We sell garden machines to owners of small and medium lawns, and they ask for a mains machine that cuts moss and thatch out of the turf and collects it. We need a walk-behind electric lawn scarifier.

1. Volume: 60,000 a year.
2. Working width: at least 280 mm in one pass.
3. Depth: at least four settings, from 8 mm clear of flat ground to 8 mm into it. One action sets both sides, without tools.
4. Cutter: 2,500 to 3,500 turns a minute unloaded. It must keep working against 2.5 N m at its shaft.
5. Supply: 230 V, 50 Hz, 10 A at most. The inlet takes the owner's two-pole continental coupler (pins 4.8 mm, 19 mm apart). Leads are up to 10 mm thick. A 100 N tug on a lead must not reach the connections.
6. Safety: double insulated, no earth, splash-proof to IPX4. Starting takes two separate actions, releasing the control cuts the power, and holding it takes 12 N at most.
7. A jammed cutter must not damage the motor.
8. The owner can take the cutter out by undoing no more than four fixings.
9. Collector: at least 25 litres and 4 kg, removed without tools. The outlet closes by itself when the collector is off.
10. Handle: grip 900 to 1,200 mm above ground at every depth. It takes a 200 N push and 150 N sideways. It ships in pieces no longer than 550 mm.
11. Mass 12 kg at most; passes a 700 mm gate.
12. Stored in unheated sheds down to -10 °C, used in sun and on stony soil.

The maker assembles garden machines. Its own shop and regional suppliers cover sheet and tube work, machining, forging, casting, plastics moulding and extrusion, welding, heat treatment, coating, textiles, electronics and catalogue parts.

# The design

## What the lawn and the user load

- **Cutter:** I design for 2.9 N m, above the 2.5 asked. At 3,000 turns a minute that is 2.9 × 314 = 910 W at the shaft.
- **Handle:** 200 N along the tubes.
- **Front wheel:** the whole 12 kg on one wheel, 120 N.
- **Rear wheels:** with the front lifted, they carry the machine (120 N), the bag's 4 kg filling (40 N) and the downward part of the push (200 × sin 41° = 131 N). That is about 146 N each.

## Getting 3,000 turns out of 12 kg

| Choice | Alternative | Why it loses |
|---|---|---|
| Series motor, 2.05 kg, with a reduction | Two-pole induction motor driving directly | The speed suits, but a motor of this power weighs about 9 kg and leaves 3 kg for the rest |
| Motor above and ahead of the cutter | Motor in line with the cutter | End to end they take 317 + 156 = 473 mm before the reduction, bearings and wheels are added, and the motor's weight hangs at one side |
| Toothed belt | One pair of gears | At 144 mm centres the large gear has a radius of 123 mm, and the cutter's axis is only 75 mm above ground |
| Wheels move for depth | Cutter moves | The belt's centres may change by only 0.75 mm either way, so motor and cutter would have to move together |
| Handle in three stages | Two stages | Pieces come to about 550 mm, with nothing to spare |
| Separate 2.5 mm troughs at the handle joints | Troughs pressed from the tube ends | The tube wall is only 1.2 mm |

The motor turns at 17,000 a minute. Pulleys of 18 and 102 teeth divide that by 5.67, to 3,000. The belt pulls 2.9 / 0.0487 = 60 N over about seven teeth of the small pulley. The belt cover still clears the lawn by about 10 mm at the deepest setting.

## A cutter that comes out with two bolts

Ten double-ended blades, 2 mm thick, stand 35 mm apart on a 13 mm hexagon bar: 9 × 35 + 2 = 317 mm. They sweep a 150 mm circle. Each is turned 60° from its neighbour, so at most four blades strike together. A nut clamps blades and spacers against a welded collar, and a bent blade can be changed singly.

One end of the bar sits 13 mm deep in a hexagon socket in the driven spindle. The other runs in a bearing housing held by two M6 bolts. With the bolts out, the cutter slides 14 mm sideways and drops out.

## Depth from one lever

Both front wheels sit on one cross shaft, carried by plates that pivot on the chassis 65 mm away. One plate is extended into the hand lever, which has five positions 7.5° apart, and the chassis tilts about the rear wheels. The blade tips go from 10 mm above flat ground to 9 mm into it. A sprung peg in a chassis notch holds the lever. With 120 N on the wheels it carries at most 120 × 65 / 158 = 49 N. The user pushes the grip 11 mm toward the pivot to free it.

## Keeping hands, rain and 230 V apart

The plastic body is part of the second insulation; a steel one would put touchable metal round the motor. The motor lies in a closed tray above the cutter chamber, with louvres on both sides and covered drains.

On the handle, three lugs of a button block the switch lever. Pressing the button 5 mm frees it, and the lever then closes a two-pole switch. A partition keeps live parts out of the room where the lever works, which is open to rain and drains through an 8 mm hole. The return spring gives 37 N at 25 mm from the hub, so the hand holds 37 × 25 / 115 = 8 N.

Two torsion springs close the flap over the outlet. Together they give about 525 N mm when it is shut.

## A handle that cannot fold under a push

The tubes are 19 × 1.2 mm. A plain bolted joint between round tubes would pivot on its bolt, so steel troughs welded to the middle tubes wrap 170° of the next tube. The push acts 213 mm from the tube at the socket's mouth: 100 × 213 / 281 mm³ = 76 MPa, where S235 yields at 235.

## Pieces and processes at 60,000 a year

| Pieces | Material | Process and what it asks |
|---|---|---|
| Chassis, hood | Flame-retardant PP, impact grade | Injection moulding; even 3 and 2.5 mm walls, draft, side slides in the chassis mould |
| Flap, wheels, trims, cord clips, hanger | PP, impact grade | Injection moulding; open on one side |
| Knobs, grips, pins, stub axles, bushes, cord clamps | PA6 | Injection moulding; cored, no heavy lumps |
| Switch box, button, switch lever | Flame-retardant PA6-GF30 | Injection moulding |
| Drive bracket, belt cover, bearing housing and block, large pulley, spacers, fan shroud | PA6-GF30 | Injection moulding; bearing seats bored afterwards |
| Cord sleeve | PVC | Injection moulding |
| Blades | C45 | Blanked, hardened to 46 HRC, bevels ground, painted |
| Spindle | C45 | Turned, socket broached, blackened |
| Cross shaft | 11SMnPb30 | Turned, flats milled, zinc plated |
| Roller shaft | S355 hexagon bar | Sawn, turned, zinc plated |
| Lever and link plates | S355, 3 mm | Stamped, tumbled, zinc plated |
| Roller collar and washer | S235 | Stamped, tumbled, zinc plated |
| Tubes, troughs | S235 | Bent or sawn; stamped and pressed; welded, powder coated |
| Small pulley | Sintered steel | Pressed along its axis |
| Bag and frame | Polyester mesh; S355 wire, 7 mm | Die cut and sewn; bent, welded, zinc plated |
| Springs | Spring steel | Coiled, zinc plated |
| Suppression board | FR4 | Etched, soldered, varnished |

Bought: motor with fan and thermal cut-out, 160-tooth belt, sealed bearings, switch, inlet insert and fasteners.

## Order of assembly

1. Build the drive on its bracket: motor, shroud, spindle, pulleys, belt, cover.
2. Lower it through the chassis deck, swing it back and screw it down. Fit the bearing block.
3. Stack the cutter and bolt it in.
4. Fit cross shaft, lever and wheels, then board and cord clamp.
5. Fit flap and hood.
6. Close the switch box round the upper handle.
7. The owner fits the tubes, knobs and bag.

## Check against the brief

| Need | Verdict |
|---|---|
| 1 Volume | Met by the processes chosen; moulds carry most pieces |
| 2 Width | Met: 317 mm |
| 3 Depth | Met: five settings, 10 mm clear to 9 mm deep |
| 4 Speed, torque | To be tested. Speed is 3,000 at the motor's listed 17,000, but a series motor runs faster without load. If it passes 19,800, the cutter passes 3,500, and the motor needs another winding or a speed governor. Torque needs 61% of the 1,500 W input |
| 5 Supply | Met: 1,500 / 230 = 6.5 A, standard inlet, 12 mm lead slots. Tug to be tested |
| 6 Safety | Two actions and 8 N: met. On release the return spring, still at about 21 N with the lever home, must turn the lever back far enough for the switch to open: to be tested. Insulation and IPX4 to be tested |
| 7 Jam | Cut-out fitted; to be tested |
| 8 Cutter out | Met: two bolts |
| 9 Collector | Met: about 32 litres, lifted off its hooks. With 4 kg and its own weight, 50 N in all, the side wires of the hanging bag see 25 N × 190 mm / 33.7 mm³ = 141 MPa, where S355 yields at 355. Hooks and flap closing to be tested |
| 10 Handle | Height met: about 1,020 to 1,080 mm. Longest piece met: 476 mm, across the upper handle with its switch box. Tubes hold the push; joints and sockets to be tested. Sideways to be tested |
| 11 Mass, gate | Met: 10.5 kg, 601 mm |
| 12 Cold, sun, stones | Grades chosen for it; to be tested |

Still open:

- The handle bolts clamp thin tube with no sleeve inside, so overtightening can flatten it. The tubes need sleeves, unless trials show that a hand on the knob can't do it.
- A hard knock can shake the cord clips off. They need a narrower mouth or a screw.

Trade-offs I accept:

- The handle does not fold until its knobs are undone.
- A new belt means taking the drive out.

## Stones at the feet, hands at a turning cutter

- The blade tips reach 0.075 × 367 = 27.5 m/s at the 3,500 turns a minute allowed. With nothing behind the cutter, what is thrown low would stay on the lawn, and stones would fly under the bag toward the user's feet. So the chassis has a steep ramp from the bag's mouth down to 10 mm above the lawn at the deepest setting and 20 mm at the highest. It stands 18 mm or more behind the blade tips, and the cutter drops out past it. It is folded like a roof, because a flat 3 mm wall across 350 mm would give about 15 mm to a push of 10 N. Small stones can still pass under its edge. Before release the chassis must pass thrown-stone tests at every depth, both with the bag and with only the shut flap.
- The cutter has no brake and runs on for some seconds, while a hand can already lift the flap. Before release the run-down must be timed against the safety standard for scarifiers, and the motor must get a brake if it is too long.

design.py (build123d, millimetres) builds the pieces and their assembly, and ends with product, the parts list, where each made piece names the folder of its shop programs. Its other words: bodies: what moves as one, the first standing still; joins: how the copies of a body hold; joints: a tree, each at 0 in the pose drawn; stops: copies that meet at the end of a range; couples: gears, screws, belts and cables; followers: pushed along until they touch; rolls: how it runs on the floor; springs: their two ends; cables: drawn only; order: each copy with the way it comes from, and how far; show: about six seconds of the product at work; along: threaded on before the wire is fixed; digs: goes into the ground; in_place: wound, tied or threaded where it sits; carries: the load of its use; yearly: how many are made in a year; spec: the ratings, loads, sizes and flows of such a product; turn: leaves its place by turning. Part 1 of 3:

FILE: design.py
"""Electric lawn scarifier, 230 V. The front is -y, the depth lever and the switch are at -x."""
from functools import cache
from math import asin, cos, degrees, hypot, pi, radians, sin, sqrt, tan

from build123d import *


# Wheels and depth setting; places are (y, z)
FRONT_R, FRONT_W, FRONT_X, HUB_H = 100, 43, 257, 24.6
REAR_R, REAR_W, REAR_X, REAR_Y, REAR_HUB = 50, 21, 199.5, 258, 2
GROOVES, TRIM_R, BEAD, BEAD_Z, BEAD_FLAT = 12, 82, 0.6, 33.5, 81.9
PIVOT, PIVOT_D = (62, 80), 12
PLATE_X, PLATE_T, LEVER_RISE = 243.5, 3, 30
DEPTH_STEP, GRIP_PUSH, PEG, PEG_D = 7.5, 11, (153, -41), 8
TONGUE_V, TONGUE_END, GRIP_START, GRIP_SEAT = -48, 205, 133, 243
GRIP_SCREWS, GRIP_FACE = [(168, TONGUE_V), (196, TONGUE_V), (248, -14)], PLATE_T / 2 + 0.2  # the first two guide the grip
AXLE_D, AXLE_FLATS, JOURNAL_D, AXLE_THREAD, AXLE_END = 12, 9, 8, 278, 294
BUSH_D, BUSH_L, BUSH_FLANGE, STUB_D, STUB_L, STUB_HEAD, EAR_IN, EAR_OUT = 14, 35.5, 24, 11.5, 35, 26, 221, 236

# Body
WALL, HOOD_WALL, FLAP_WALL, HOOD_GAP = 3, 2.5, 2.5, 0.4
DOME, DOME_R, CROWN, SIDE_X, SKIRT_Z, ARCH_Z = (120, 20), 272, 5, 231, 21, 54
DECK_Z, HOOD_Y, TOWER_Y, TOWER_Z = 168, 109, 98, 238
JAMB_X, TOWER_IN, TOWER_OUT, TROUGH_Z = 177, 197.7, 232.7, 140
SEAM = [(245, 130), (245, -56), (186, -67, 60), (101, -86, 12), (68, -125)]
LOUVRES, LOUVRE_AT, LOUVRE_PITCH, LIP_Z = 8, (95, -100), 9.5, 181
POCKET, KERB_Z = [(0, -30), (LOUVRES * LOUVRE_PITCH, -30), (LOUVRES * LOUVRE_PITCH, 60), (0, 28)], 186
BULKHEAD_X, BULKHEAD_Z, EYE_R, WIRE_WAY, DRAINS = 53.5, 218, 24, 88, (18, 88)
HOOD_SCREWS = [(-132, 75, 225), (132, 75, 225), (49, 70, 225), (51, -19, 218), (0, -69, 180), (-210, -43, 180), (210, -43, 180)]
DRIVE_SCREWS, BLOCK_SCREWS, OPENING, CUP_R, CUP_X = [(192, -29), (168, 78)], (36, 88), (-21, 96), 48, 156
BOARD_AT, BOARD_SIZE, BOARD_HOLES, BOARD_HOLE, CLAMP_AT, CLAMP_SPAN = (-85, 15, 148), (70, 44, 1.6), [(-29, 16), (29, -16)], 3.8, (-212, 20, DECK_Z + 11), 16
TERMINALS = {"J1": [(-29, 1), (-29, -9)], "J2": [(29, 9), (29, -1)]}  # live and neutral, from the cord and to the motor

# Flap and bag; the flap's frame has its origin on the hinge and its y along the bag's roof
HINGE, BAG_RISE, FLAP_SHUT, FLAP_OPEN, BAG_OFF, HOOK_DEEP = (129, 273), 23, 80, 61.5, 76, 13
FLAP_X, FLAP_CENTRE, FLAP_R, FLAP_EYE, PIN_D, PIN_L, ARBOR_D, ARBOR_L = 194, (116, -370), 406, 9, 9, 7, 13.5, 25
COIL_WIRE, COIL_R, COIL_PITCH, COIL_TURN, COIL_X, COIL_LEGS, COIL_LEAN, COIL_PRELOAD = 1.8, 8.5, 1.85, 4285, 189.5, (42, 45, 29), 65, 90
WIRE, CLOTH, BAG_X, BAG_LONG, BAG_TOP, BAG_FLOOR, BAG_R, WIRE_R = 7, 0.5, 185, 378, -22.5, 60, 50, 12
MOUTH_Y = WIRE / 2 + CLOTH - FLAP_EYE
MOUTH_Z = (BAG_FLOOR + WIRE / 2 - HINGE[1] - MOUTH_Y * sin(radians(BAG_RISE))) / cos(radians(BAG_RISE))
ROD_IN = WIRE_R - (WIRE_R - WIRE) / sqrt(2)  # the cross rod lies in the bend of the hoop
ROOF_Y, WALL_TOP, SLEEVE, FLOOR_SLEEVE, CORNER_CUT, CLOTH_R = 12, BAG_TOP - 1.5, (-50, -205), 165, -46, 48
LAP, SLEEVE_WRAP, SLEEVE_RUN = 10, 225, 7.9  # seam allowance; how far a sleeve goes round its wire, and then straight to its seam

# Roller and drive
ROLLER, BLADES, BLADE_PITCH, BLADE_T, HEX, SOCKET, SOCKET_DRILL = (105, 75), 10, 35, 2, 13, 13.2, 13.5
BLADE_ARM = [(0, 17, 30), (40, 11, 60), (74.5, -13, 1.5), (68, -20, 1.5), (38, -10, 40)]
BEVEL_LAND, BEVEL_ANGLE, SPACER_D, WASHER_D, WASHER_T, COLLAR_T = 0.5, 30, 32, 34, 6, 3
STACK = ((BLADES - 1) * BLADE_PITCH + BLADE_T) / 2
SHAFT_END, SHAFT_SEAT, SHAFT_TIP, HOUSING_X, BOLT_SPAN, BLOCK_Z = 178, -186, -195, -192, 56, 97
PITCH, SMALL_TEETH, LARGE_TEETH, BELT_TEETH, BELT_W, BELT_X, BELT_LAND = 3, 18, 102, 160, 15, 187, 0.38  # HTD 3M
SMALL_R, LARGE_R, CENTRES, DRIVE_TILT = SMALL_TEETH * PITCH / 2 / pi, LARGE_TEETH * PITCH / 2 / pi, 144.4, 35.5
MOTOR_X, MOTOR_HOLES, STATOR_D, STATOR_Z = 176, (73, 19), 95, (-28, -58)
BRACKET_X, COVER_X, CASE_R, CASE_LUGS = 180, 215.5, (55.5, 22), [(8, -62), (0, CENTRES + 29)]
NOSE_X, SPINDLE_D, COLLAR_D, PULLEY_X, CROSS_PIN_X, CIRCLIP_X, OUTER_X, SOCKET_L, SET_SCREW_X = 165, 20, 25, 185, 190, 204, 208, 13.8, 206.3
SMALL_X, HUB_D, MOTOR_SHAFT, PIN_HOLE = (BELT_X - 0.5, BELT_X + BELT_W + 0.5, SET_SCREW_X + 3.8), 24, 10, 4.98

# Handle; places along it run from the knee of the lower tubes
TUBE, TUBE_WALL, TUBE_X, KNEE, HANDLE_RISE, KNEE_R, BOW_R = 19, 1.2, 220, (128, 279), 41, 45, 72
SOCKET_Z, SOCKET_SCREW_Z, LOWER_END, UPPER_START, BOW, BOW_TOP = 175, 205, 295, 601, 956, (178, 182)
JOINTS, CLIPS, MIDDLE_X, MIDDLE_L, MITRE = (260, 630), (132, 438), 224, 279, 45
CRADLE_RUN, CRADLE_T, CRADLE_WRAP = (-28, 20, 36, 68), 2.5, 170  # from the bolt: its free end, its step out to the middle tube, its welded end
KNOB_X = TUBE_X + TUBE / 2 + CRADLE_T
KNOB_NECK, KNOB_H, NUT_SEAT, CORD, CLIP_W, CLIP_EYE = 11, 25, 2, 7, 10, 15

# Switch box; its frame has x along the tube, y square to it and z toward the middle of the machine
BOX_AT, BOX_WALL, LID_H, BASE_H, BOX_PEGS = 841, 2.5, 18, 12, (-38, 24)
BOX_OUTLINE = [(-55, 2, 4), (40, 2, 4), (43, 22, 12), (35, 62, 30), (1, 143, 8), (-13, 158, 8), (-57, 158, 8), (-75, 143, 8), (-57, 27, 20)]
BOX_SCREWS = [(-55, 143), (-16, 143), (-45, 31), (29, 24)]  # the third stands in the partition, out of the way to the drain
DRY_ROOM = [(-58.1, 34, 3), (-32, 34, 4), (-25.5, 39, 4), (-25.5, 66, 4), (-20.5, 75, 4), (22.9, 90.8, 3), *BOX_OUTLINE[4:8]]  # holds all that is live
SWITCH_PLAN, SWITCH_Z, SWITCH_TABS = (-13.9, 13.9, -14, 8), (-3, 11), [(x, -22, z) for z in (0, 8) for x in (1, -9)]  # in and out of each pole
BUTTON_FLAT, BOX_DRAINS = 14.8, [(8, 19.3), (2, 38.5)]  # diameter and y of the wet room's drain and of the dry room's
HUB_Y, LEVER_ARM, LEVER_W, LEVER_SWING, BUTTON_D, BUTTON_PUSH, INLET, SLEEVE_Y = 50, 20, 20, 16, 27, 5, (-34, 93), 54
LUG_WAYS, CAM_WAY, RING_R, BOX_CLAMP, RETURN_AT, RETURN_L, SLEEVE_NECK = (80, 200, 320), 110, 18.4, (-45, SLEEVE_Y, 3), (-2.5, 25, -11.4), 27.5, 11

CUT, KEEP = Mode.SUBTRACT, Mode.INTERSECT
SIDES = (-1, 1)
MOTOR_SCREWS = [(x * MOTOR_HOLES[0] / 2, y * MOTOR_HOLES[1] / 2) for x in SIDES for y in SIDES]
DECK_SCREWS = [DRIVE_SCREWS[1], *((HOUSING_X, y) for y in BLOCK_SCREWS)]
SWITCH_HOLES = [(s * 11.1, -s * 5.15) for s in SIDES]


def slope(angle):
    return tan(radians(angle))


def polar(r, angle):
    return r * cos(radians(angle)), r * sin(radians(angle))


def facing(at, way):
    return Plane(at, z_dir=way).location


def both(half):
    """A symmetric outline from the corners of its +x half."""
    return [*half, *((-p[0], *p[1:]) for p in half[::-1] if p[0])]


def rectangle(x0, x1, y0, y1, r=0):
    return [(x0, y0, r), (x1, y0, r), (x1, y1, r), (x0, y1, r)]


def hexagon(flats, r=0):
    return [(*polar(flats / sqrt(3), 60 * k), r) for k in range(6)]


def outline(corners, z=0, grow=0):
    """A closed wire through corners (x, y) or (x, y, radius), moved outward by grow."""
    points = [Vector(c[0], c[1], z) for c in corners]
    way = 1 if sum(a.cross(b).Z for a, b in zip(points, points[1:] + points[:1])) > 0 else -1
    bends = []
    for corner, before, p, after in zip(corners, points[-1:] + points[:-1], points, points[1:] + points[:1]):
        a, b = (p - before).normalized(), (after - p).normalized()
        p += Vector(a.Y + b.Y, -a.X - b.X) * (way * grow / (1 + a.dot(b)))
        r = max(corner[2] + grow * way * (1 if a.cross(b).Z > 0 else -1), 0.3) if corner[2:] and corner[2] else 0
        half = radians(a.get_angle(b)) / 2
        bends.append((p - a * r * tan(half), a, p + b * r * tan(half)))
    edges = []
    for (start, heading, end), following in zip(bends, bends[1:] + bends[:1]):
        if start != end:
            edges.append(Edge.make_tangent_arc(start, heading, end))
        edges.append(Edge.make_line(end, following[0]))
    return Wire(edges)


def between(low, high):
    """The solid between two outlines of the same corners."""
    sides = [Face(Wire.make_polygon([a @ 0, a @ 1, b @ 1, b @ 0])) if a.geom_type == b.geom_type == GeomType.LINE else Shell.make_loft([Wire([a]), Wire([b])], True).face() for a, b in zip(low.edges(), high.edges())]
    return Solid(Shell([Face(low), Face(high), *sides]))


def prism(corners, z0, z1, draft=0, grow=0, at=None, plane=Plane.XY):
    """An outline drawn from z0 to z1, narrowing that way by draft; it has its own size at z0, or at the height at."""
    at, way = z0 if at is None else at, 1 if z1 > z0 else -1
    wires = [outline(corners, z, grow - way * (z - at) * slope(draft)) for z in (z0, z1)]
    return (between(*wires) if draft else Solid.extrude(Face(wires[0]), (0, 0, z1 - z0))).moved(plane.location)


def turned(corners, at=Location()):
    """An outline of (r, z) turned about z."""
    return Solid.revolve(Face(outline(corners)).moved(Plane.XZ.location), 360, Axis.Z).moved(at)


def post(d, z0, z1, draft=0, at=(0, 0), plane=Plane.XY):
    """A round post of diameter d at z0, narrowing toward z1 by draft."""
    return turned([(0, z0), (d / 2, z0), (d / 2 - abs(z1 - z0) * slope(draft), z1), (0, z1)], plane.location * Pos(*at))


def pilot(screw, mouth, floor, at=(0, 0), plane=Plane.XY):
    """A cored hole for a tapping screw."""
    return post(0.82 * screw, mouth, floor, 0.6, at, plane)


def pair(shape):
    """The shape and its image on the other side of the machine."""
    return [shape, shape.mirror(Plane.YZ)]


def bent(points, radius, d, wall=0):
    with BuildPart() as rod:
        with BuildLine():
            FilletPolyline(*points, radius=radius)
        with BuildSketch(Plane(points[0], z_dir=Vector(points[1]) - Vector(points[0]))):
            Circle(d / 2)
            if wall:
                Circle(d / 2 - wall, mode=CUT)
        sweep()
    return rod.part


DRAFT = slope(0.6)
FRONT = Plane.XZ  # x across, y up, z forward
FLAP = Pos(0, *HINGE) * Rot(BAG_RISE, 0, 0)
HANDLE = Pos(0, *KNEE) * Rot(HANDLE_RISE, 0, 0)
LOUVRE = Pos(*LOUVRE_AT) * Rot(0, 0, -10)
LEVER = Plane((-PLATE_X - PLATE_T / 2, *PIVOT), x_dir=(0, *polar(1, 180 - LEVER_RISE)), z_dir=(-1, 0, 0))
AXLE_AT = tuple(LEVER.to_local_coords(Vector(0, 0, FRONT_R)))[:2]
SPIN = Plane.YZ.location * Pos(*ROLLER)
TILT = Rot(0, 0, DRIVE_TILT)
MOTOR = SPIN * TILT * Pos(0, CENTRES, MOTOR_X)
BOX = HANDLE * Pos(-TUBE_X, BOX_AT) * Plane.YZ.location
HUB = Pos(0, HUB_Y)
SWITCH = HUB * Rot(0, 0, CAM_WAY + 90) * Pos(-12.9, -RING_R - 17.5, -11)
SWITCH_HINGE, SWITCH_SWING = (-11.5, 8.2, 5.15), 6.8
INLET_AT = Pos(*INLET) * Rot(0, 0, 45)


def placed(frame, *point):
    return tuple((frame * Pos(*point)).position)


ROD = placed(FLAP, 0, MOUTH_Y + ROD_IN, BAG_TOP - ROD_IN)[1:]
MOUTH_LOW = placed(FLAP, 0, MOUTH_Y, MOUTH_Z)[1]
BAG_BACK = placed(FLAP, 0, BAG_LONG, BAG_TOP)[1] + WIRE / 2


# Chassis and hood. Each body takes w, how far its skin lies inside the outer one.


def radial(rise):
    """A plane on the dome's axis that looks forward and up."""
    return Plane((0, *DOME), x_dir=(1, 0, 0), z_dir=(0, *polar(1, 180 - rise)))


def barrel(w, centre=DOME, r=DOME_R, rim=2):
    """The crowned skin, rolled about an axis across the machine, with a raised rim at each side."""
    top, edge = r - w, r - w - CROWN
    with BuildPart() as skin:
        with BuildSketch(Plane((0, *centre), x_dir=(1, 0, 0), z_dir=(0, *polar(1, 168)))):
            with BuildLine():
                ThreePointArc((-184, edge), (0, top), (184, edge))
                Polyline((184, edge), (189, edge + rim), (245, edge + rim), (245, 0), (-245, 0), (-245, edge + rim), (-189, edge + rim), (-184, edge))
            make_face()
        revolve(axis=Axis((0, *centre), (1, 0, 0)), revolution_arc=112)
    return skin.part


def nose(w):
    return barrel(w, (108, 22), 271, rim=-0.3)


@cache
def dome(w):
    shoulders = [(-236, 91, 32, 215), (-160, 157, 17, 312), (160, 157, 17, 312), (236, 91, 32, 215)]
    with BuildPart() as body:
        add(barrel(w))
        add(Solid.make_loft([Wire.make_circle(r - 1.15 * w, Plane.YZ.offset(x)).moved(Pos(0, y, z)) for x, y, z, r in shoulders], ruled=True), mode=KEEP)
        add(prism(rectangle(-SIDE_X, SIDE_X, -200, HOOD_Y + 12), 10 - w, 320, 1.2, -w, at=SKIRT_Z), mode=KEEP)
    return body.part


def panel(half, rise, level, w, floor, bevel=40):
    """The tool for a sunk field with bevelled edges; floor is the body that it leaves."""
    return prism(half, level + 16, level - 22, bevel, w / cos(radians(bevel)), at=level, plane=radial(rise)) - floor


def behind_seam(w, floor=DECK_Z):
    return prism(both(SEAM), 330, floor - max(w, 0), 2, w, at=200)


def jamb_y(z):
    """The face on which the bag's mouth leans and the flap shuts."""
    return HINGE[0] - FLAP_EYE / cos(radians(BAG_RISE)) + (HINGE[1] - z) * slope(BAG_RISE)


def tower(w):
    """Handle socket, jamb and rear wheel ear of the +x side."""
    low, foot, r = 5 - w, TOWER_Y - (TOWER_Z - 5) * slope(1), TUBE / 2 + 0.1
    back = [(foot, 5), (TOWER_Y, TOWER_Z), (144, TOWER_Z, 4), (186, 180, 400), (226, 108, 6), (228, 5)]
    ear = [(190, 5), (190, 118), (229, 118, 4), (246, REAR_R + 29, 6), (REAR_Y + 29, REAR_R + 29, 28), (REAR_Y + 31, 5)]
    jamb = [(foot, 5), (TOWER_Y, TOWER_Z), (jamb_y(TOWER_Z), TOWER_Z), (jamb_y(5), 5)]
    with BuildPart() as body:
        for side, x0, x1, inner, outer, level in ((back, TOWER_IN, TOWER_OUT, 0.5, 0.5, TOWER_Z), (jamb, JAMB_X, TOWER_IN + 15, 0.5, 0, TOWER_Z), (ear, EAR_IN + 0.6, EAR_OUT - 0.8, 0.5, 0.5, 79)):
            front = [(x0 + w - (level - low) * slope(inner), low), (x1 - w + (level - low) * slope(outer), low), (x1 - w - (250 - level) * slope(outer), 250), (x0 + w + (250 - level) * slope(inner), 250)]
            add(prism([(y, z if z > 5 else 5 - 2 * w, *arc) for y, z, *arc in side], 150, 250, grow=-w, plane=Plane.YZ) & prism(front, 0, -320, plane=FRONT))
        add(Pos(TUBE_X, KNEE[0]) * prism([(-r, -r, r - 0.1), (r + w, -r, 2), (r + w, r, 2), (-r, r, r - 0.1)], SOCKET_Z - w, 250, -0.6, 0.85 * w), mode=CUT)  # socket
    return body.part


def under(lift=0):
    """What lies below the skirt's edge, and below the arch over the lawn at the front."""
    edge = prism([(-200, 45.6), (-123, 35.5), (-40, SKIRT_Z, 100), (REAR_Y + 29, SKIRT_Z, 28), (REAR_Y + 29, REAR_R), (360, REAR_R), (360, -80), (-200, -80)], -320, 320, plane=Plane.YZ)
    arch = prism(both([(170, 0), (170, 33), (158, 37, 15), (138, ARCH_Z, 20)]), 110, 200, plane=FRONT)
    return (edge + arch).moved(Pos(0, 0, lift))


def clearings():
    """Rooms, open below, for the outlet and the rear wheels."""
    outlet = prism([(80, 0), (82, DECK_Z - WALL), (148, DECK_Z - WALL), (168, 95), (172, 0)], -185, 185, plane=Plane.YZ)
    wheel = prism([(200, 0), (204, 90, 30), (250, 112), (320, 112), (320, 0)], 150, 250, plane=Plane.YZ) & prism(rectangle(FLAP_X - 3, EAR_IN + 0.5, 190, 330), 0, 120, 0.6)
    return [outlet, *pair(wheel)]


def trough(w):
    """The motor and the board lie in it; its end wall reaches up to the cup of the drive bracket."""
    return between(outline(rectangle(-150, CUP_X + 3.5, -42, 78), DECK_Z + 1 - w, w * 0.75), outline(rectangle(-146, CUP_X + 3, -12, 42), TROUGH_Z - w, w * 0.75))


def air_pocket(w):
    """Lies behind the louvres and is shut to the lawn. Air passes under the hood's lip and over a kerb, in at -x and out at +x; water runs out again at the front."""
    return LOUVRE * prism(POCKET, 250, 150, 1, w, at=DECK_Z) & prism([(80, 157.5 - w), (190, 168.5 - w), (190, 260), (80, 260)], 0, 160, plane=FRONT)


@cache
def chassis_body(w):
    with BuildPart() as body:
        add(dome(w))
        add(panel(both([(0, -59, 600), (177, -47, 34), (198, 120)]), 25, 266, w, barrel(w + 6, rim=-0.3), 35), mode=CUT)  # cheeks
        add(prism(both([(38, -53, 15), (80, 4, 14)]), 244, 276, 64, -2 * w, at=273, plane=radial(30)) & barrel(w - 2))  # bumper
        add(panel(both([(0, 21, 900), (172, 36, 16), (190, 120)]), 25, 265, w, barrel(w + 9, rim=-0.3), 25), mode=CUT)  # band of the louvres
        add(behind_seam(w), mode=CUT)
        add([trough(w), *pair(air_pocket(w))], mode=CUT)
        add(pair(tower(w)))
    return body.part


def louvres():
    """The fins across the pocket and the kerb behind it, on the +x side."""
    fins = [LOUVRE * Pos(k * LOUVRE_PITCH, 0) * prism(rectangle(-1, 1, -10, 60), 215, 150, -0.5) for k in range(1, LOUVRES)]
    kerb = LOUVRE * prism(POCKET, KERB_Z, DECK_Z - 1, -0.6, 2) & prism(both(SEAM), DECK_Z - 1, 200, 0.6, -3.8)
    return [(fin & barrel(0, (DOME[0], 60), 245, rim=-0.3)) - behind_seam(0, 140) for fin in fins] + [kerb - air_pocket(0)]


def drains():
    """The hollows of two small sumps, one to each side of the bulkhead, covered from below and open to the front."""
    return [prism(rectangle(x - 4, x + 4, -2.5, 10), TROUGH_Z + 1, TROUGH_Z - 7, 1) for x in DRAINS]


def guard():
    """The ribbed wall ahead of the roller."""
    rib = prism([(21.5, 60), (15.5, 66), (14.7, 139), (45, 139), (22.5, 96)], -2, 2, plane=Plane.YZ) & prism(rectangle(-0.6, 0.6, 0, 60), 58, 140, -0.5)
    return [prism(rectangle(-168, CUP_X + 2, 21.1, 22.9), 58, DECK_Z - 2, -0.55) - trough(1), *(Pos(k * BLADE_PITCH, 0) * rib for k in range(-4, 5))]


def ramp():
    """The wall behind the roller, from the bag's mouth down to just above the lawn; its fold makes it stiff."""
    crest, heel = jamb_y(68) - 1.1, jamb_y(35) - 1.1  # just ahead of the bag
    fold = prism([(182, 15), (202.5, 68), (crest, 68), (heel, 35), (heel - 3.2, 35), (203.9, 63.3), (185.2, 15)], -180, 180, plane=Plane.YZ)
    return fold & prism(both([(174, 10), (174.6, SKIRT_Z), (176.5, SKIRT_Z), (176.5, 80)]), -170, -230, plane=FRONT)  # its ends run into the jambs


def bulkhead(y0, y1, z0, z1):
    """Parts the intake from the motor's room, just ahead of the fan."""
    return prism(rectangle(BULKHEAD_X - 0.6, BULKHEAD_X + 0.6, y0, y1), z0, z1, -0.55)


def lower_bulkhead():
    _, y, z = placed(MOTOR)
    eye = [(y - EYE_R, z - EYE_R, EYE_R - 1), (y + EYE_R, z - EYE_R, EYE_R - 1), (y + EYE_R + 2, 260), (y - EYE_R - 2, 260)]
    notch = [(WIRE_WAY + s * wide, BULKHEAD_Z + up) for s, wide, up in ((-1, 4, -6), (1, 4, -6), (1, 5, 2), (-1, 5, 2))]
    return (bulkhead(-95, 106, BULKHEAD_Z, TROUGH_Z - 2) & nose(6.3)).cut(*(prism(cut, 40, 70, plane=Plane.YZ) for cut in (eye, notch)))

def drive_opening():
    """The drive is let down through it and swung back; its cup and its shelf then fill it."""
    (front, back), x0, x1 = OPENING, CUP_X + 6.5, MOTOR_X - 0.5
    return [prism([(x0, front), (223, front), (223, back), (x1, back), (x1, 63.2), (x0, 63.2)], 125, 180, -0.6, at=DECK_Z), post(2 * CUP_R + 0.8, CUP_X, MOTOR_X, at=placed(MOTOR)[1:], plane=Plane.YZ)]


def swept(point, r, reach):
    """The track of a round pin of the depth lever, in the lever's frame."""
    way = degrees(asin(point[1] / hypot(*point)))
    with BuildSketch() as track:
        SlotArc(Edge.make_circle(hypot(*point), start_angle=way - reach, end_angle=way + reach), 2 * r)
    return track.sketch


def gate(r):
    """A curved track with five notches for the grip's peg."""
    with BuildSketch() as track:
        add(swept((PEG[0] - GRIP_PUSH, PEG[1]), r + 0.5, 2 * DEPTH_STEP))
        for k in range(-2, 3):
            with Locations(Rot(0, 0, k * DEPTH_STEP) * Pos(PEG[0] - GRIP_PUSH / 2, PEG[1])):
                SlotCenterToCenter(GRIP_PUSH, 2 * r - 0.02)
    return track.sketch

def side_holes():
    """Holes that the side slides form, on the +x side."""
    slot = Solid.extrude(swept(AXLE_AT, AXLE_D / 2 + 0.8, 2 * DEPTH_STEP + 1).face(), (0, 0, -30))
    return [LEVER.offset(-2 * PLATE_X + 20).location * slot, pilot(4.8, 250, 222, PIVOT, Plane.YZ), post(STUB_D - 0.1, EAR_IN - 2, 250, -0.6, (REAR_Y, REAR_R), Plane.YZ),
            post(4.6, TUBE_X + 8, 250, at=(KNEE[0], SOCKET_SCREW_Z), plane=Plane.YZ), post(3.9, TOWER_IN - 2, 250, at=HINGE, plane=Plane.YZ)]


def spring_slots():
    return pair(prism(rectangle(COIL_X - 1.5, COIL_X + 1.5, 116, 123.1), TOWER_Z - 8, TOWER_Z + 2, -0.6))


def post_cores():
    return [post(5, z - 17, 120, -0.5, (x, y)) for x, y, z in HOOD_SCREWS if z > 190]


def clamp_seat(floor):
    """Two bosses with a saddle between, under a cord clamp whose face is z = 0."""
    with BuildPart() as seat:
        add(prism(rectangle(-1, 1, -CLAMP_SPAN / 2, CLAMP_SPAN / 2), 1 - CORD, floor, -0.5))
        for s in SIDES:
            add(post(7, 0, floor, -0.5, (0, s * CLAMP_SPAN / 2)))
            add(pilot(3.5, 0, floor + 1, (0, s * CLAMP_SPAN / 2)), mode=CUT)
    return seat.part


def make_chassis():
    (y, z), r = HINGE, WIRE / 2
    seat = [(-0.3 - r, 5), (-0.15 - r, -r, r), (2.1 + r, -r, r), (2.3 + r, HOOK_DEEP - r, 2), (14.5, HOOK_DEEP - r, 3)]  # its back is upright, so that no pull lifts the bag out
    hook = [(y - 16, TOWER_Z - 2), (y - 9, z + 9, 8), (y + 8.5, z + 9, 8), *((ROD[0] + u, ROD[1] + v, *arc) for u, v, *arc in seat), (ROD[0] + 16.5, 210)]
    with BuildPart() as chassis:
        add(chassis_body(0))
        add((dome(-1.4) & under(3)) & prism(rectangle(-250, 250, -200, TOWER_Y), 0, 70))  # bead along the skirt
        add(prism(rectangle(-8, 8, -151.4, -149.5), ARCH_Z, ARCH_Z + 2.2, 0.6))  # land for the gate
        add([post(8.6, z, 130, -0.5, (x, y)) for x, y, z in HOOD_SCREWS])
        add([Pos(*BOARD_AT) * post(7, 0, -18, -1, at) for at in BOARD_HOLES])
        add(prism([(20, 130), (24, 160), (60, 172), (68, 150)], 132, 134.5, plane=Plane.YZ) - post(STATOR_D + 1, 100, 160, at=placed(MOTOR)[1:], plane=Plane.YZ))  # cradle for the stator
        add([lower_bulkhead(), *(rib for one_side in louvres() for rib in pair(one_side))])
        add(prism(rectangle(HOUSING_X + 9, HOUSING_X + 10.4, 25, 100), 220, DECK_Z - 1, -0.6) & prism([(24, 160), (24, DECK_Z + 1), (101, 218), (101, 160)], -200, -170, plane=Plane.YZ))  # gusset over the bearing block
        add(chassis_body(WALL), mode=CUT)
        add([under(), *clearings(), *drive_opening(), *post_cores()], mode=CUT)
        add(guard() + [ramp()] + [prism(rectangle(x - 6, x + 6, -2, 12), TROUGH_Z - 1, TROUGH_Z - 9, 1) for x in DRAINS])
        add(post(9.6, DECK_Z - 1.5, DECK_Z - 14.5, 1, DRIVE_SCREWS[0]))
        add(Pos(*CLAMP_AT) * Rot(0, 0, 90) * clamp_seat(-12))
        add([pilot(4.2, z, z - 15, (x, y)) for x, y, z in HOOD_SCREWS] + [pilot(4.8, DECK_Z, DECK_Z - 15, DRIVE_SCREWS[0])], mode=CUT)
        add([Pos(*BOARD_AT) * pilot(3.5, 0, -9, at) for at in BOARD_HOLES], mode=CUT)
        add([post(5.2, DECK_Z, DECK_Z - WALL, at=at) for at in DECK_SCREWS] + drains(), mode=CUT)
        add(pair(post(5, SOCKET_Z - WALL, SOCKET_Z, at=(TUBE_X, KNEE[0]))), mode=CUT)  # drains the sockets
        ribs = [prism(rectangle(TUBE_X - 1, TUBE_X + 1, KNEE[0] + s * (TUBE / 2 + 0.1), KNEE[0] + s * (TUBE / 2 + 1.5)), SOCKET_Z, TOWER_Z - 1) for s in SIDES]
        add([rib for one_side in ribs for rib in pair(one_side)])  # keep the tubes upright in their drafted sockets
        add(pair(prism(hook, 190, 210, plane=Plane.YZ) & prism([(TOWER_IN - 0.3, 203.6), (TOWER_IN + 4, 203.6), (TOWER_IN + 3.3, 290), (TOWER_IN + 0.45, 290)], 0, -200, plane=FRONT)))  # hinge lugs with hooks for the bag
        add(spring_slots(), mode=CUT)
        add(pair(post(PIVOT_D, PLATE_X + PLATE_T + 0.3, 229, -0.6, PIVOT, Plane.YZ)))
        for turn in (45, 135):  # gussets of the pivots
            add(pair(Plane.YZ.location * Pos(*PIVOT) * Rot(0, 0, turn) * prism(both([(20, 228.5), (6.5, PLATE_X - 0.4)]), -1.1, 1.1, plane=FRONT)))
        with BuildSketch(LEVER.offset(-10)):
            add(gate(PEG_D / 2 + 2.7))
            add(gate(PEG_D / 2 + 0.2), mode=CUT)
        extrude(amount=-8)
        add([LEVER.location * Rot(0, 0, k * DEPTH_STEP - 15) * prism([(168, 0), (176, -2.2), (176, 2.2)], -10, -50) - dome(0.7) for k in range(-2, 3)], mode=CUT)  # ticks
        add([h for hole in side_holes() for h in pair(hole)], mode=CUT)
    return chassis.part


@cache
def hood_body(w):
    side = [(95, -74), (163, -61, 16), (173, 26, 10), (95, 33)]
    with BuildPart() as body:
        add(dome(w))
        add(pair(panel(side, 70, 265, w, barrel(w + 4, rim=-0.3))), mode=CUT)
        add(prism(both([(77, -107, 12), (122, -44, 200), (150, 60, 200), (156, 130)]), 165, 300, 15, -w) & nose(w))
        add(panel(both([(95, -65, 12), (108, 50)]), 86, 268, w, nose(w + 3.5)), mode=CUT)  # field at the hinge
        add(panel(both([(42, -24, 4), (48, 50)]), 86, 270, w, nose(w + 4.3)), mode=CUT)  # field for the rating plate
        add(panel(both([(62, -50, 8), (83, 26, 10), (0, 40, 300)]), 55, 276, w, nose(w + 2.5)), mode=CUT)  # front field
        add(panel(both([(35, -46, 2), (43, -21, 3), (0, -11, 120)]), 55, 275, w, nose(w + 3.3)), mode=CUT)
        add(prism(rectangle(-TOWER_OUT, -210, 87, 130, 3.5), 150 - w, TOWER_Z + 12 - w, 0.6, -w, at=TOWER_Z))  # cowl over the cord's entry
        add(prism(rectangle(-250, 250, -200, HOOD_Y), 150 - w, 320, 1, -w, at=290), mode=KEEP)
        add([post(9 + 2 * w, z + HOOD_WALL - w, 310, -1, (x, y)) for x, y, z in HOOD_SCREWS], mode=CUT)  # screw wells
    return body.part


def hood_notches():
    """Where the hood clears the towers and the cord."""
    return [*pair(prism(rectangle(JAMB_X - 1.5, 300, TOWER_Y - 1.6, 200), 100, TOWER_Z + 0.2, 0.6, at=TOWER_Z - 50)),
            prism([(TOWER_Y, 230), (TOWER_Y + 0.3, TOWER_Z + 8, 3.5), (TOWER_Y + 7.7, TOWER_Z + 8, 3.5), (TOWER_Y + 8, 230)], -300, -215, plane=Plane.YZ)]


def make_hood():
    with BuildPart() as hood:
        add(hood_body(0))
        add(hood_body(HOOD_WALL), mode=CUT)
        lip = prism([(66, DECK_Z), (95, DECK_Z), (98, LIP_Z), (199, LIP_Z), (200, 230), (65, 230)], 40, 130, plane=FRONT)
        add(pair((lip & hood_body(1)) - prism(both(SEAM), DECK_Z, 240, 0.6, -3)))  # lip behind the louvres
        add((bulkhead(-64, 108, BULKHEAD_Z + 0.5, 300) & hood_body(1)) - post(10, BULKHEAD_Z, HOOD_SCREWS[2][2], 1, HOOD_SCREWS[2][:2]))
        add(behind_seam(-HOOD_GAP), mode=KEEP)
        add(hood_notches() + [post(4.6, z - 1, z + 4, at=(x, y)) for x, y, z in HOOD_SCREWS], mode=CUT)
    return hood.part


# Flap and bag


@cache
def flap_skin(w):
    centre = Vector(*FLAP_CENTRE)
    out = -centre.normalized()
    wires = []
    for x, r in ((-200, FLAP_R - CROWN - w), (0, FLAP_R - w), (200, FLAP_R - CROWN - w)):
        start, crest, end = Vector(*polar(r - centre.length, 176)), centre + out * r, centre + Vector(*polar(r, 66 - w / 5))
        rest = Wire.make_polygon([end, (end.X, -70 - w), (start.X - 5, -70 - w), start], close=False)
        wires.append(Wire([Edge.make_tangent_arc(start, polar(1, 86), crest), Edge.make_tangent_arc(crest, (out.Y, -out.X), end), *rest.edges()]).moved(Plane.YZ.offset(x).location))
    return Solid.make_loft(wires)


@cache
def flap_body(w):
    with BuildPart() as body:
        add(flap_skin(w))
        add(prism(both([(112, -30), (127, 150, 3), (0, 172, 700)]), 45, -12, 12, w, at=30) - flap_skin(w + 2), mode=CUT)  # sunk field
        add(prism(both([(80, 222, 18), (100, 330)]), -5, 40, 35, -w * 1.2, at=20) & flap_skin(w - 6))  # finger grip
        add(prism(rectangle(-FLAP_X, FLAP_X, -60, 340), -62 - w, 60, 1, -w, at=10), mode=KEEP)
    return body.part


def below_flap():
    edge = lambda y: -FLAP_EYE / cos(radians(90 - FLAP_SHUT)) - y * slope(90 - FLAP_SHUT)
    return prism([(-80, 0), (-12.5, 0), (-11, edge(-11), 5), (230, edge(230)), (280, 38), (380, 38), (380, -130), (-80, -130)], -300, 300, plane=Plane.YZ)


def coil_eye():
    """Where the spring's hook goes through the flap's skirt."""
    way = COIL_LEAN + COIL_TURN - BAG_RISE
    return tuple(Vector(*polar(COIL_R, way - 90)) + Vector(*polar(COIL_LEGS[1], way)))[:2]


def flap_holes():
    return [post(PIN_D + 0.4, FLAP_X - 4, 260, plane=Plane.YZ), post(COIL_WIRE + 0.4, FLAP_X - 4, 260, at=coil_eye(), plane=Plane.YZ)]


def make_flap():
    with BuildPart() as flap:
        add(flap_body(0))
        add(flap_body(-0.8) & below_flap().moved(Pos(0, -4)) & prism(rectangle(-300, 300, 220, 400), -80, 60))  # bead along the rear edge
        add(pair(prism(rectangle(122, 132, 146, 156), 10, 45, 2) & flap_skin(-0.6)))  # pads at the corners of the field
        add(pair(prism([(9, 16.5), (40, 27.5, 1), (40.2, 22), (20, -25), (8, -25)], 180, 200, plane=Plane.YZ) & prism(rectangle(FLAP_X - 2, FLAP_X + 2, 0, 50), -25, 30, 1)))  # ears behind the hinge
        add(flap_body(FLAP_WALL), mode=CUT)
        add(below_flap(), mode=CUT)
        add(pair(prism(rectangle(BAG_X - 1.8, BAG_X - 0.4, 200, 235), BAG_TOP + WIRE / 2 + CLOTH, 40, -0.5) & flap_skin(1)))  # feet on the bag's frame
        chevrons = [prism([(0, y), (172, y + 40), (172, y + 41.4), (0, y + 1.4), (-172, y + 41.4), (-172, y + 40)], 5, 40, -0.5) for y in range(40, 161, 40)]
        add([(rib & flap_skin(2.3)) - flap_skin(9) for rib in chevrons])
        add(prism(rectangle(-4, 4, -17, -15), 0, 2, 0.6))  # land for the gate
        add(pair(post(15, FLAP_X - 0.5, TOWER_IN - 0.2, 1, plane=Plane.YZ)))
        add([h for hole in flap_holes() for h in pair(hole)], mode=CUT)
    return flap.part


def make_hinge_pin():
    """A journal for the flap and an arbor for its spring; a hexagon key holds it while its screw is driven."""
    with BuildPart() as pin:
        add([post(ARBOR_D, 0, ARBOR_L, 0.6), post(PIN_D, 0, -PIN_L, 0.6)])
        add([prism(hexagon(8.3), ARBOR_L, 4.5, 0.6), pilot(3.5, -PIN_L, 4.5)], mode=CUT)
    return pin.part


def make_stub_axle():
    r, head = STUB_D / 2, STUB_HEAD / 2
    with BuildPart() as stub:
        add(turned([(0, 3), (head - 0.2, 3, 1), (head, 0), (r, 0), (r - STUB_L * DRAFT, -STUB_L), (0, -STUB_L)]))
        add(pilot(4.8, -STUB_L, 0.5), mode=CUT)
    return stub.part


def coil_path(hand):
    """Fixed leg, coils about z, moving leg and hook."""
    rise = hand * COIL_PITCH * COIL_TURN / 360
    coil = Edge.make_helix(COIL_PITCH, abs(rise), COIL_R, normal=(0, 0, hand), lefthand=hand < 0)
    coil = coil.rotate(Axis.Z, COIL_LEAN - 90 + (coil @ 0).get_signed_angle(Vector(1, 0), Vector(0, 0, 1)))
    knee = coil @ 1 + Vector(*polar(COIL_LEGS[1], COIL_LEAN + COIL_TURN))
    return coil @ 0 - Vector(*polar(COIL_LEGS[0], COIL_LEAN)), coil, knee, knee - Vector(0, 0, hand * COIL_LEGS[2])


def make_flap_spring(hand):
    tip, coil, knee, hook = coil_path(hand)
    with BuildPart() as spring:
        with BuildLine():
            Line(tip, coil @ 0)
            add([coil.trim(k / 48, (k + 1) / 48) for k in range(48)])
            FilletPolyline(coil @ 1, knee, hook, radius=1.5 * COIL_WIRE)
        with BuildSketch(Plane(tip, z_dir=coil @ 0 - tip)):
            Circle(COIL_WIRE / 2)
        sweep()
    return spring.part


HOOP = [(0.5, MOUTH_Y, MOUTH_Z), (BAG_X, MOUTH_Y, MOUTH_Z), (BAG_X, MOUTH_Y, BAG_TOP), (BAG_X, BAG_LONG, BAG_TOP)]
HOOP += [(-x, y, z) for x, y, z in HOOP[::-1]]
HOOP_RADII = [WIRE_R, WIRE_R, BAG_R, BAG_R, WIRE_R, WIRE_R]
CARRIER = [(TOWER_IN + 12, 0, 0), (30, 0, 0), (30, 0, 32), (30, 170, 32)]
CARRIER += [(-x, y, z) for x, y, z in CARRIER[::-1]]
CARRIER_R = 9


def make_bag_hoop():
    return bent(HOOP, HOOP_RADII, WIRE)


def make_bag_carrier():
    return bent(CARRIER, CARRIER_R, WIRE)  # pegs and carrying loop


def hem(start, way, length, toward, angle, radius=WIRE / 2):
    """Cloth turned about the line that runs from start, with its seam allowance; a sleeve comes back to lie on itself."""
    frame = Plane(start, x_dir=toward, z_dir=way)
    with BuildPart() as cloth:
        with BuildLine(frame):
            turn = CenterArc((0, 0), radius + CLOTH / 2, 0, angle)
            if angle == SLEEVE_WRAP:
                run = PolarLine(turn @ 1, SLEEVE_RUN, angle + 90)
                turn = JernArc(run @ 1, run % 1, 1.5 * CLOTH, 180 - angle)
            Line(turn @ 1, turn @ 1 + turn % 1 * LAP)
        with BuildSketch(Plane(start, x_dir=toward, z_dir=-frame.y_dir)):
            with Locations((radius, 0)):
                Rectangle(CLOTH, length, align=Align.MIN)
        sweep()
    return cloth.part


ROOF_X, ROOF_END = BAG_X + CLOTH, BAG_LONG + CLOTH / cos(radians(BAG_RISE))  # its hems lap the wall


def make_bag_roof():
    top = BAG_TOP + WIRE / 2
    with BuildPart() as roof:
        add(prism(both([(ROOF_X, ROOF_Y), (ROOF_X, ROOF_END, BAG_R)]), top, top + CLOTH))
        add(pair(hem((ROOF_X, ROOF_Y, BAG_TOP), (0, 1, 0), ROOF_END - BAG_R - ROOF_Y, (0, 0, 1), 90)))
        add(hem((ROOF_X - BAG_R, ROOF_END, BAG_TOP), (-1, 0, 0), 2 * (ROOF_X - BAG_R), (0, 0, 1), 90 + BAG_RISE))
    return roof.part


def bag_plan(front):
    return both([(BAG_X + WIRE / 2, front), (BAG_X + WIRE / 2, BAG_BACK, CLOTH_R)])


def make_bag_wall():
    side = [(MOUTH_Y, -450), (MOUTH_Y, CORNER_CUT), (ROOF_Y, CORNER_CUT), (ROOF_Y, WALL_TOP), (450, WALL_TOP), (450, -450)]
    with BuildPart() as wall:
        add(prism(bag_plan(100), BAG_FLOOR, 450, grow=CLOTH))
        add(prism(bag_plan(90), BAG_FLOOR, 450), mode=CUT)
        add(FLAP * prism(side, -200, 200, plane=Plane.YZ), mode=KEEP)
        add(pair(FLAP * hem((BAG_X, MOUTH_Y, SLEEVE[0]), (0, 0, -1), SLEEVE[0] - SLEEVE[1], (1, 0, 0), SLEEVE_WRAP)))
    return wall.part


def make_bag_floor():
    x, z = BAG_X + WIRE / 2, BAG_FLOOR + CLOTH
    with BuildPart() as floor:
        add(prism(bag_plan(MOUTH_LOW), BAG_FLOOR - CLOTH, BAG_FLOOR))
        add(hem((FLOOR_SLEEVE, MOUTH_LOW, BAG_FLOOR + WIRE / 2), (-1, 0, 0), 2 * FLOOR_SLEEVE, (0, 0, -1), SLEEVE_WRAP))
        add(pair(hem((x, BAG_BACK - CLOTH_R, z), (0, -1, 0), BAG_BACK - CLOTH_R - MOUTH_LOW, (0, 0, -1), 90, CLOTH)))
        add(hem((CLOTH_R - x, BAG_BACK, z), (1, 0, 0), 2 * (x - CLOTH_R), (0, 0, -1), 90, CLOTH))
    return floor.part


# Wheels turn about z, with the inner face on z = 0


def tread(r, width, groove):
    slot = both([(groove / 2, width * 0.16, groove * 0.47), (groove / 2 + 0.6, width + 2)])
    return [Rot(0, 0, 360 * k / GROOVES) * Pos(0, -r) * Rot(-1, 0, 0) * prism(slot, -1.8, 3, plane=FRONT) for k in range(GROOVES)]


def spokes(count, r0, r1, z0, z1):
    return [Rot(0, 0, 360 * (k + 0.5) / count) * prism(rectangle(r0, r1, -0.8, 0.8), z1, z0, -0.5) for k in range(count)]


def make_front_wheel():
    r, w, t, hub = FRONT_R, FRONT_W, TRIM_R, BUSH_D / 2 + 0.15
    with BuildPart() as wheel:
        add(turned([(hub, -7), (hub + 3, -7), (hub + 3.2, 0), (t + 0.5, 0), (t + 3, w - 3), (r - 4.6, w - 3, 1), (r - 3.8, 0), (r, 0), (r - 0.75, w, 3), (t + 0.15, w, 0.8),
                    (t, BEAD_Z + 1.9), (t + BEAD + 0.1, BEAD_Z + 1.9), (t + BEAD + 0.1, BEAD_Z - 0.3), (t, w - 12), (t - 1.8, w - 12), (t - 2.4, 3, 1), (hub + 3.4, 3, 1), (hub + 2.7, HUB_H), (hub - (HUB_H + 7) * DRAFT, HUB_H)]))
        add(spokes(6, hub + 2, t - 1, 2, 20))
        add([rib & turned([(t, 0), (r - 2, 0), (r - 2, w - 2), (t + 2, w - 2)]) for rib in spokes(GROOVES, t - 1, r, w, 1)])
        add(tread(r, w, 21), mode=CUT)
    return wheel.part


def trim_body(w):
    pocket = [(-4, 0, 8), (72, -22, 2), (78, 0, 60), (72, 22, 2)]
    with BuildPart() as body:
        add(turned([(0, FRONT_W - 12 - w), (TRIM_R - 0.2 - w, FRONT_W - 12 - w), (TRIM_R - 0.35 - w, FRONT_W - 3 - w), (0, FRONT_W - 3 - w)]))
        add([Rot(0, 0, 120 * k) * prism(pocket, FRONT_W - 2.5, FRONT_W - 8 - w, 20, w) for k in range(3)], mode=CUT)
    return body.part


def make_wheel_trim():
    with BuildPart() as trim:
        add(trim_body(0))
        add(turned([(TRIM_R - 1, BEAD_Z - 2.4), (TRIM_R + BEAD, BEAD_Z), (TRIM_R + BEAD, BEAD_Z + 1.8), (TRIM_R - 1, BEAD_Z + 1.8)]))  # snap bead
        add(prism(rectangle(BEAD_FLAT, TRIM_R + 2, -15, 15), BEAD_Z - 3, BEAD_Z + 2), mode=CUT)  # a flat keeps the gate's vestige off the wheel
        add(turned([(TRIM_R - 0.35, FRONT_W - 3), (TRIM_R - 0.5, FRONT_W + 0.5, 0.6), (TRIM_R - 3, FRONT_W + 0.5, 0.6), (TRIM_R - 4.5, FRONT_W - 3)]))
        add(trim_body(2), mode=CUT)
    return trim.part


def make_rear_wheel():
    r, w, hub, web = REAR_R, REAR_W, STUB_D / 2 + 0.02, REAR_HUB
    with BuildPart() as wheel:
        add(turned([(hub - (w - web) * DRAFT, web), (r - 13, web), (r - 11, w - 3), (r - 4.2, w - 3, 1), (r - 3.8, 0), (r, 0), (r - 0.45, w, 2), (r - 13.5, w, 1), (r - 15.5, web + 3, 1), (hub + 3.3, web + 3, 1), (hub + 3, w), (hub, w)]))
        add(spokes(6, hub + 2, r - 14, web + 2, web + 12))
        add(tread(r, w, 11), mode=CUT)
    return wheel.part

def make_wheel_bush():
    with BuildPart() as bush:
        add([post(BUSH_FLANGE, 0, 3, 1), post(BUSH_D, 3, BUSH_L, 0.6)])
        add([post(JOURNAL_D + 0.15, BUSH_L / 2, end, -0.6) for end in (0, BUSH_L)], mode=CUT)
    return bush.part


# Depth setting, in the lever's frame

AXLE_SHOULDER = PLATE_X + PLATE_T - 0.5
CRANK = [(-15, -15, 14), (45, -30, 30), (80, -33, 14), (80, 2, 14), (-15, 17, 14)]
LEVER_OUTLINE = [CRANK[0], (60, -30, 40), (112, TONGUE_V - 11, 25), (TONGUE_END, TONGUE_V - 11, 2), (TONGUE_END, TONGUE_V - 3.5), (TONGUE_END + 12, TONGUE_V - 3.5, 3),
                 (TONGUE_END + 12, TONGUE_V + 3.5, 3), (TONGUE_END, TONGUE_V + 3.5), (TONGUE_END, TONGUE_V + 11, 2), (116, TONGUE_V + 11, 15), (76, 2, 25), CRANK[-1]]

GUIDE_D, GUIDE_SLOT, PIVOT_HOLE = 8, 8.3, PIVOT_D + 0.3
GUIDE_SLOTS = [((u - GRIP_PUSH, v), (u, v)) for u, v in GRIP_SCREWS[:2]]
KEY_HOLE = [(AXLE_AT[0] + x, AXLE_AT[1] + y, r) for x, y, r in both([(4.05, -AXLE_FLATS / 2 - 0.05, 0), (9.1, 0, AXLE_D / 2), (4.05, AXLE_FLATS / 2 + 0.05, 0)])]


def make_axle():
    with BuildPart() as axle:
        half = [(AXLE_D / 2, AXLE_SHOULDER), (JOURNAL_D / 2, AXLE_SHOULDER), (JOURNAL_D / 2, AXLE_END - 1), (JOURNAL_D / 2 - 1, AXLE_END), (0, AXLE_END)]
        add(turned([*half, *((r, -z) for r, z in half[::-1])]))
        for s in SIDES:
            add([prism(rectangle(-9, 9, k * AXLE_FLATS / 2, k * 9), s * PLATE_X, s * (AXLE_SHOULDER + 1)) for k in SIDES], mode=CUT)
    return axle.part


def make_link_plate(corners=CRANK, slots=()):
    with BuildPart() as plate:
        with BuildSketch():
            add([Face(outline(corners))])
            add(Face(outline(KEY_HOLE)), mode=CUT)
            Circle(PIVOT_HOLE / 2, mode=CUT)
            for ends in slots:
                SlotArc(Edge.make_line(*ends), GUIDE_SLOT, mode=CUT)
        extrude(amount=PLATE_T, dir=(0, 0, 1))
    return plate.part


def make_depth_lever():
    return make_link_plate(LEVER_OUTLINE, GUIDE_SLOTS)


def grip_body(side, w):
    with BuildPart() as body:
        for corners, high, edge in ((rectangle(GRIP_START, 240, TONGUE_V - 20, TONGUE_V + 20, 3), 9, 3), ([(229, -71, 4), (256, -71, 12), (265, 4, 12), (241, 5, 4)], 12, 3.5)):
            block = prism(corners, -side * w, side * (high - w), 2, -w)
            add(block.fillet(edge - w, block.edges().group_by(Axis.Z)[-(side > 0)]))
    return body.part


def grip_mouth():
    return prism(rectangle(GRIP_START - 8, GRIP_START + 7, TONGUE_V - 11.3, TONGUE_V + 11.3), -GRIP_FACE, GRIP_FACE)


def make_grip(side):
    """The outer half (side 1) takes the screws; the inner half carries the peg."""
    guides, face = GRIP_SCREWS[:2], GRIP_FACE
    seat = [(GRIP_SEAT - 9, TONGUE_V + 5.5), (GRIP_SEAT, TONGUE_V + 5.5), (GRIP_SEAT, TONGUE_V - 5.5), (GRIP_SEAT - 9, TONGUE_V - 5.5)]
    with BuildPart() as grip:
        add(grip_body(side, 0))
        add([grip_body(side, 2), grip_mouth()], mode=CUT)
        add(prism(rectangle(GRIP_SEAT - 1, GRIP_SEAT + 1.6, TONGUE_V - 7, TONGUE_V + 7), 0, side * 10.5, -0.5) - prism(seat, 0, side * 12, 0.6))  # seat of the spring
        add([post(10.5, side * face, side * 8, -1, at) for at in guides] + [post(10.5 if side < 0 else 7.5, -face, side * 11, -1, GRIP_SCREWS[2])])
        if side > 0:
            add([post(GUIDE_D, face, -face, at=at) for at in guides])
            add([pilot(3.5, -face, floor, at) for at, floor in zip(GRIP_SCREWS, (7, 7, 10))], mode=CUT)
            add(prism([(192, TONGUE_V), (203, TONGUE_V - 9), (203, TONGUE_V - 4), (226, TONGUE_V - 4), (226, TONGUE_V + 4), (203, TONGUE_V + 4), (203, TONGUE_V + 9)], 8.6, 10), mode=CUT)  # arrow
        else:
            add(post(PEG_D, -8, -15, 0.6, PEG))
            add(post(3.5, -6, -13, 1, PEG), mode=CUT)
            add([p for at in GRIP_SCREWS for p in (post(3.8, 0, -5, at=at), post(7, -face - 2.5, -13, -1, at))], mode=CUT)
    return grip.part


# Roller and drive turn about z, which runs across the machine from its middle

BLADE = BLADE_ARM + [(-x, -y, r) for x, y, r in BLADE_ARM]
EDGE_WAY = (Vector(*BLADE_ARM[1][:2]) - Vector(*BLADE_ARM[2][:2])).normalized()
EDGE = [Vector(*BLADE_ARM[2][:2]) + EDGE_WAY * s for s in (-8, 65)]
DRIVE_HOLE, SHAFT_HEX, ROLLER_SEAT, ROLLER_THREAD = hexagon(HEX + 0.3, 1), -STACK - WASHER_T / 2, 10.01, 12  # the hexagon ends halfway through the washer
THREAD_RELIEF = (SHAFT_HEX - 3.5, 9.4)
# Bearing seats, bored after moulding: diameter, floor, mouth. Two are tight; the cover slides over its bearing
HOUSING_SEAT, BRACKET_SEAT, COVER_SEAT = (29.9, SHAFT_TIP - HOUSING_X, 6.5), (41.9, BRACKET_X - 12, BRACKET_X), (28.02, OUTER_X + 8.3, OUTER_X)
BELT_SET, LUG_T, INSERT_D, INSERT_L = 0.75, 4.5, 8, 12
BLOCK_H, BLOCK_PLAN = DECK_Z - WALL - BLOCK_Z, rectangle(-13, 13, BLOCK_SCREWS[0] - ROLLER[0] - 5.5, BOLT_SPAN / 2 + 12, 5)


def make_blade():
    with BuildPart() as blade:
        add(prism(BLADE, 0, BLADE_T))
        add(prism(DRIVE_HOLE, 0, BLADE_T), mode=CUT)
        wedge = prism([(-0.5, BEVEL_LAND - 0.5 * slope(BEVEL_ANGLE)), (4, BEVEL_LAND + 4 * slope(BEVEL_ANGLE)), (-0.5, 4)], 0, (EDGE[1] - EDGE[0]).length, plane=Plane(EDGE[0], x_dir=(-EDGE_WAY.Y, EDGE_WAY.X), z_dir=EDGE_WAY))
        add([wedge, Rot(0, 0, 180) * wedge], mode=CUT)
    return blade.part


def make_spacer():
    r, h = SPACER_D / 2, (BLADE_PITCH - BLADE_T) / 2
    with BuildPart() as spacer:
        add(turned([(0, -1.5), (r - 3, -1.5, 1), (r - 2.7, -h), (r - 0.3, -h), (r, 0), (r - 0.3, h), (r - 2.7, h), (r - 3, 1.5, 1), (0, 1.5)]))
        add(prism(DRIVE_HOLE, -2, 2), mode=CUT)
    return spacer.part


def make_roller_washer(thick=WASHER_T):
    with BuildPart() as washer:
        add(post(WASHER_D, 0, thick))
        add(prism(DRIVE_HOLE, 0, thick), mode=CUT)
    return washer.part


def make_roller_collar():
    """Welded to the shaft; the nut clamps blades and spacers against it."""
    return make_roller_washer(COLLAR_T)


def make_roller_shaft():
    z, d = THREAD_RELIEF
    with BuildPart() as shaft:
        add(prism(hexagon(HEX), SHAFT_TIP, SHAFT_END))
        add(turned([(0, SHAFT_TIP), (4.5, SHAFT_TIP), (ROLLER_SEAT / 2, SHAFT_TIP + 0.5), (ROLLER_SEAT / 2, SHAFT_SEAT), (ROLLER_THREAD / 2, SHAFT_SEAT), (ROLLER_THREAD / 2, z), (d / 2, z), (d / 2, SHAFT_HEX), (9, SHAFT_HEX),
                    (9, SHAFT_END - 3), (6, SHAFT_END), (0, SHAFT_END)]), mode=KEEP)
    return shaft.part


def bearing_seat(d, floor, mouth):
    """The bore and its lead-in."""
    return [post(d, floor, mouth), post(d + 1, mouth, mouth + (1 if floor > mouth else -1), 30)]


def make_bearing_housing():
    top = BLOCK_Z - ROLLER[1]
    with BuildPart() as housing:
        add(turned([(0, -7), (17.8, -7), (18, 0), (17.8, 6.5), (0, 6.5)]))
        add(prism(rectangle(-BOLT_SPAN / 2, BOLT_SPAN / 2, -10, top), -1.5, 1.5))
        add([post(12.5, -top, 10, at=(s * BOLT_SPAN / 2, 0), plane=FRONT) for s in SIDES])
        add([post(6.4, -top, 10, -0.6, at=(s * BOLT_SPAN / 2, 0), plane=FRONT) for s in SIDES], mode=CUT)
        add([*bearing_seat(*HOUSING_SEAT), post(22, HOUSING_SEAT[1], -7, -1)], mode=CUT)  # seat for bearing 6200; a sleeve presses its inner ring through the hole
    return housing.part
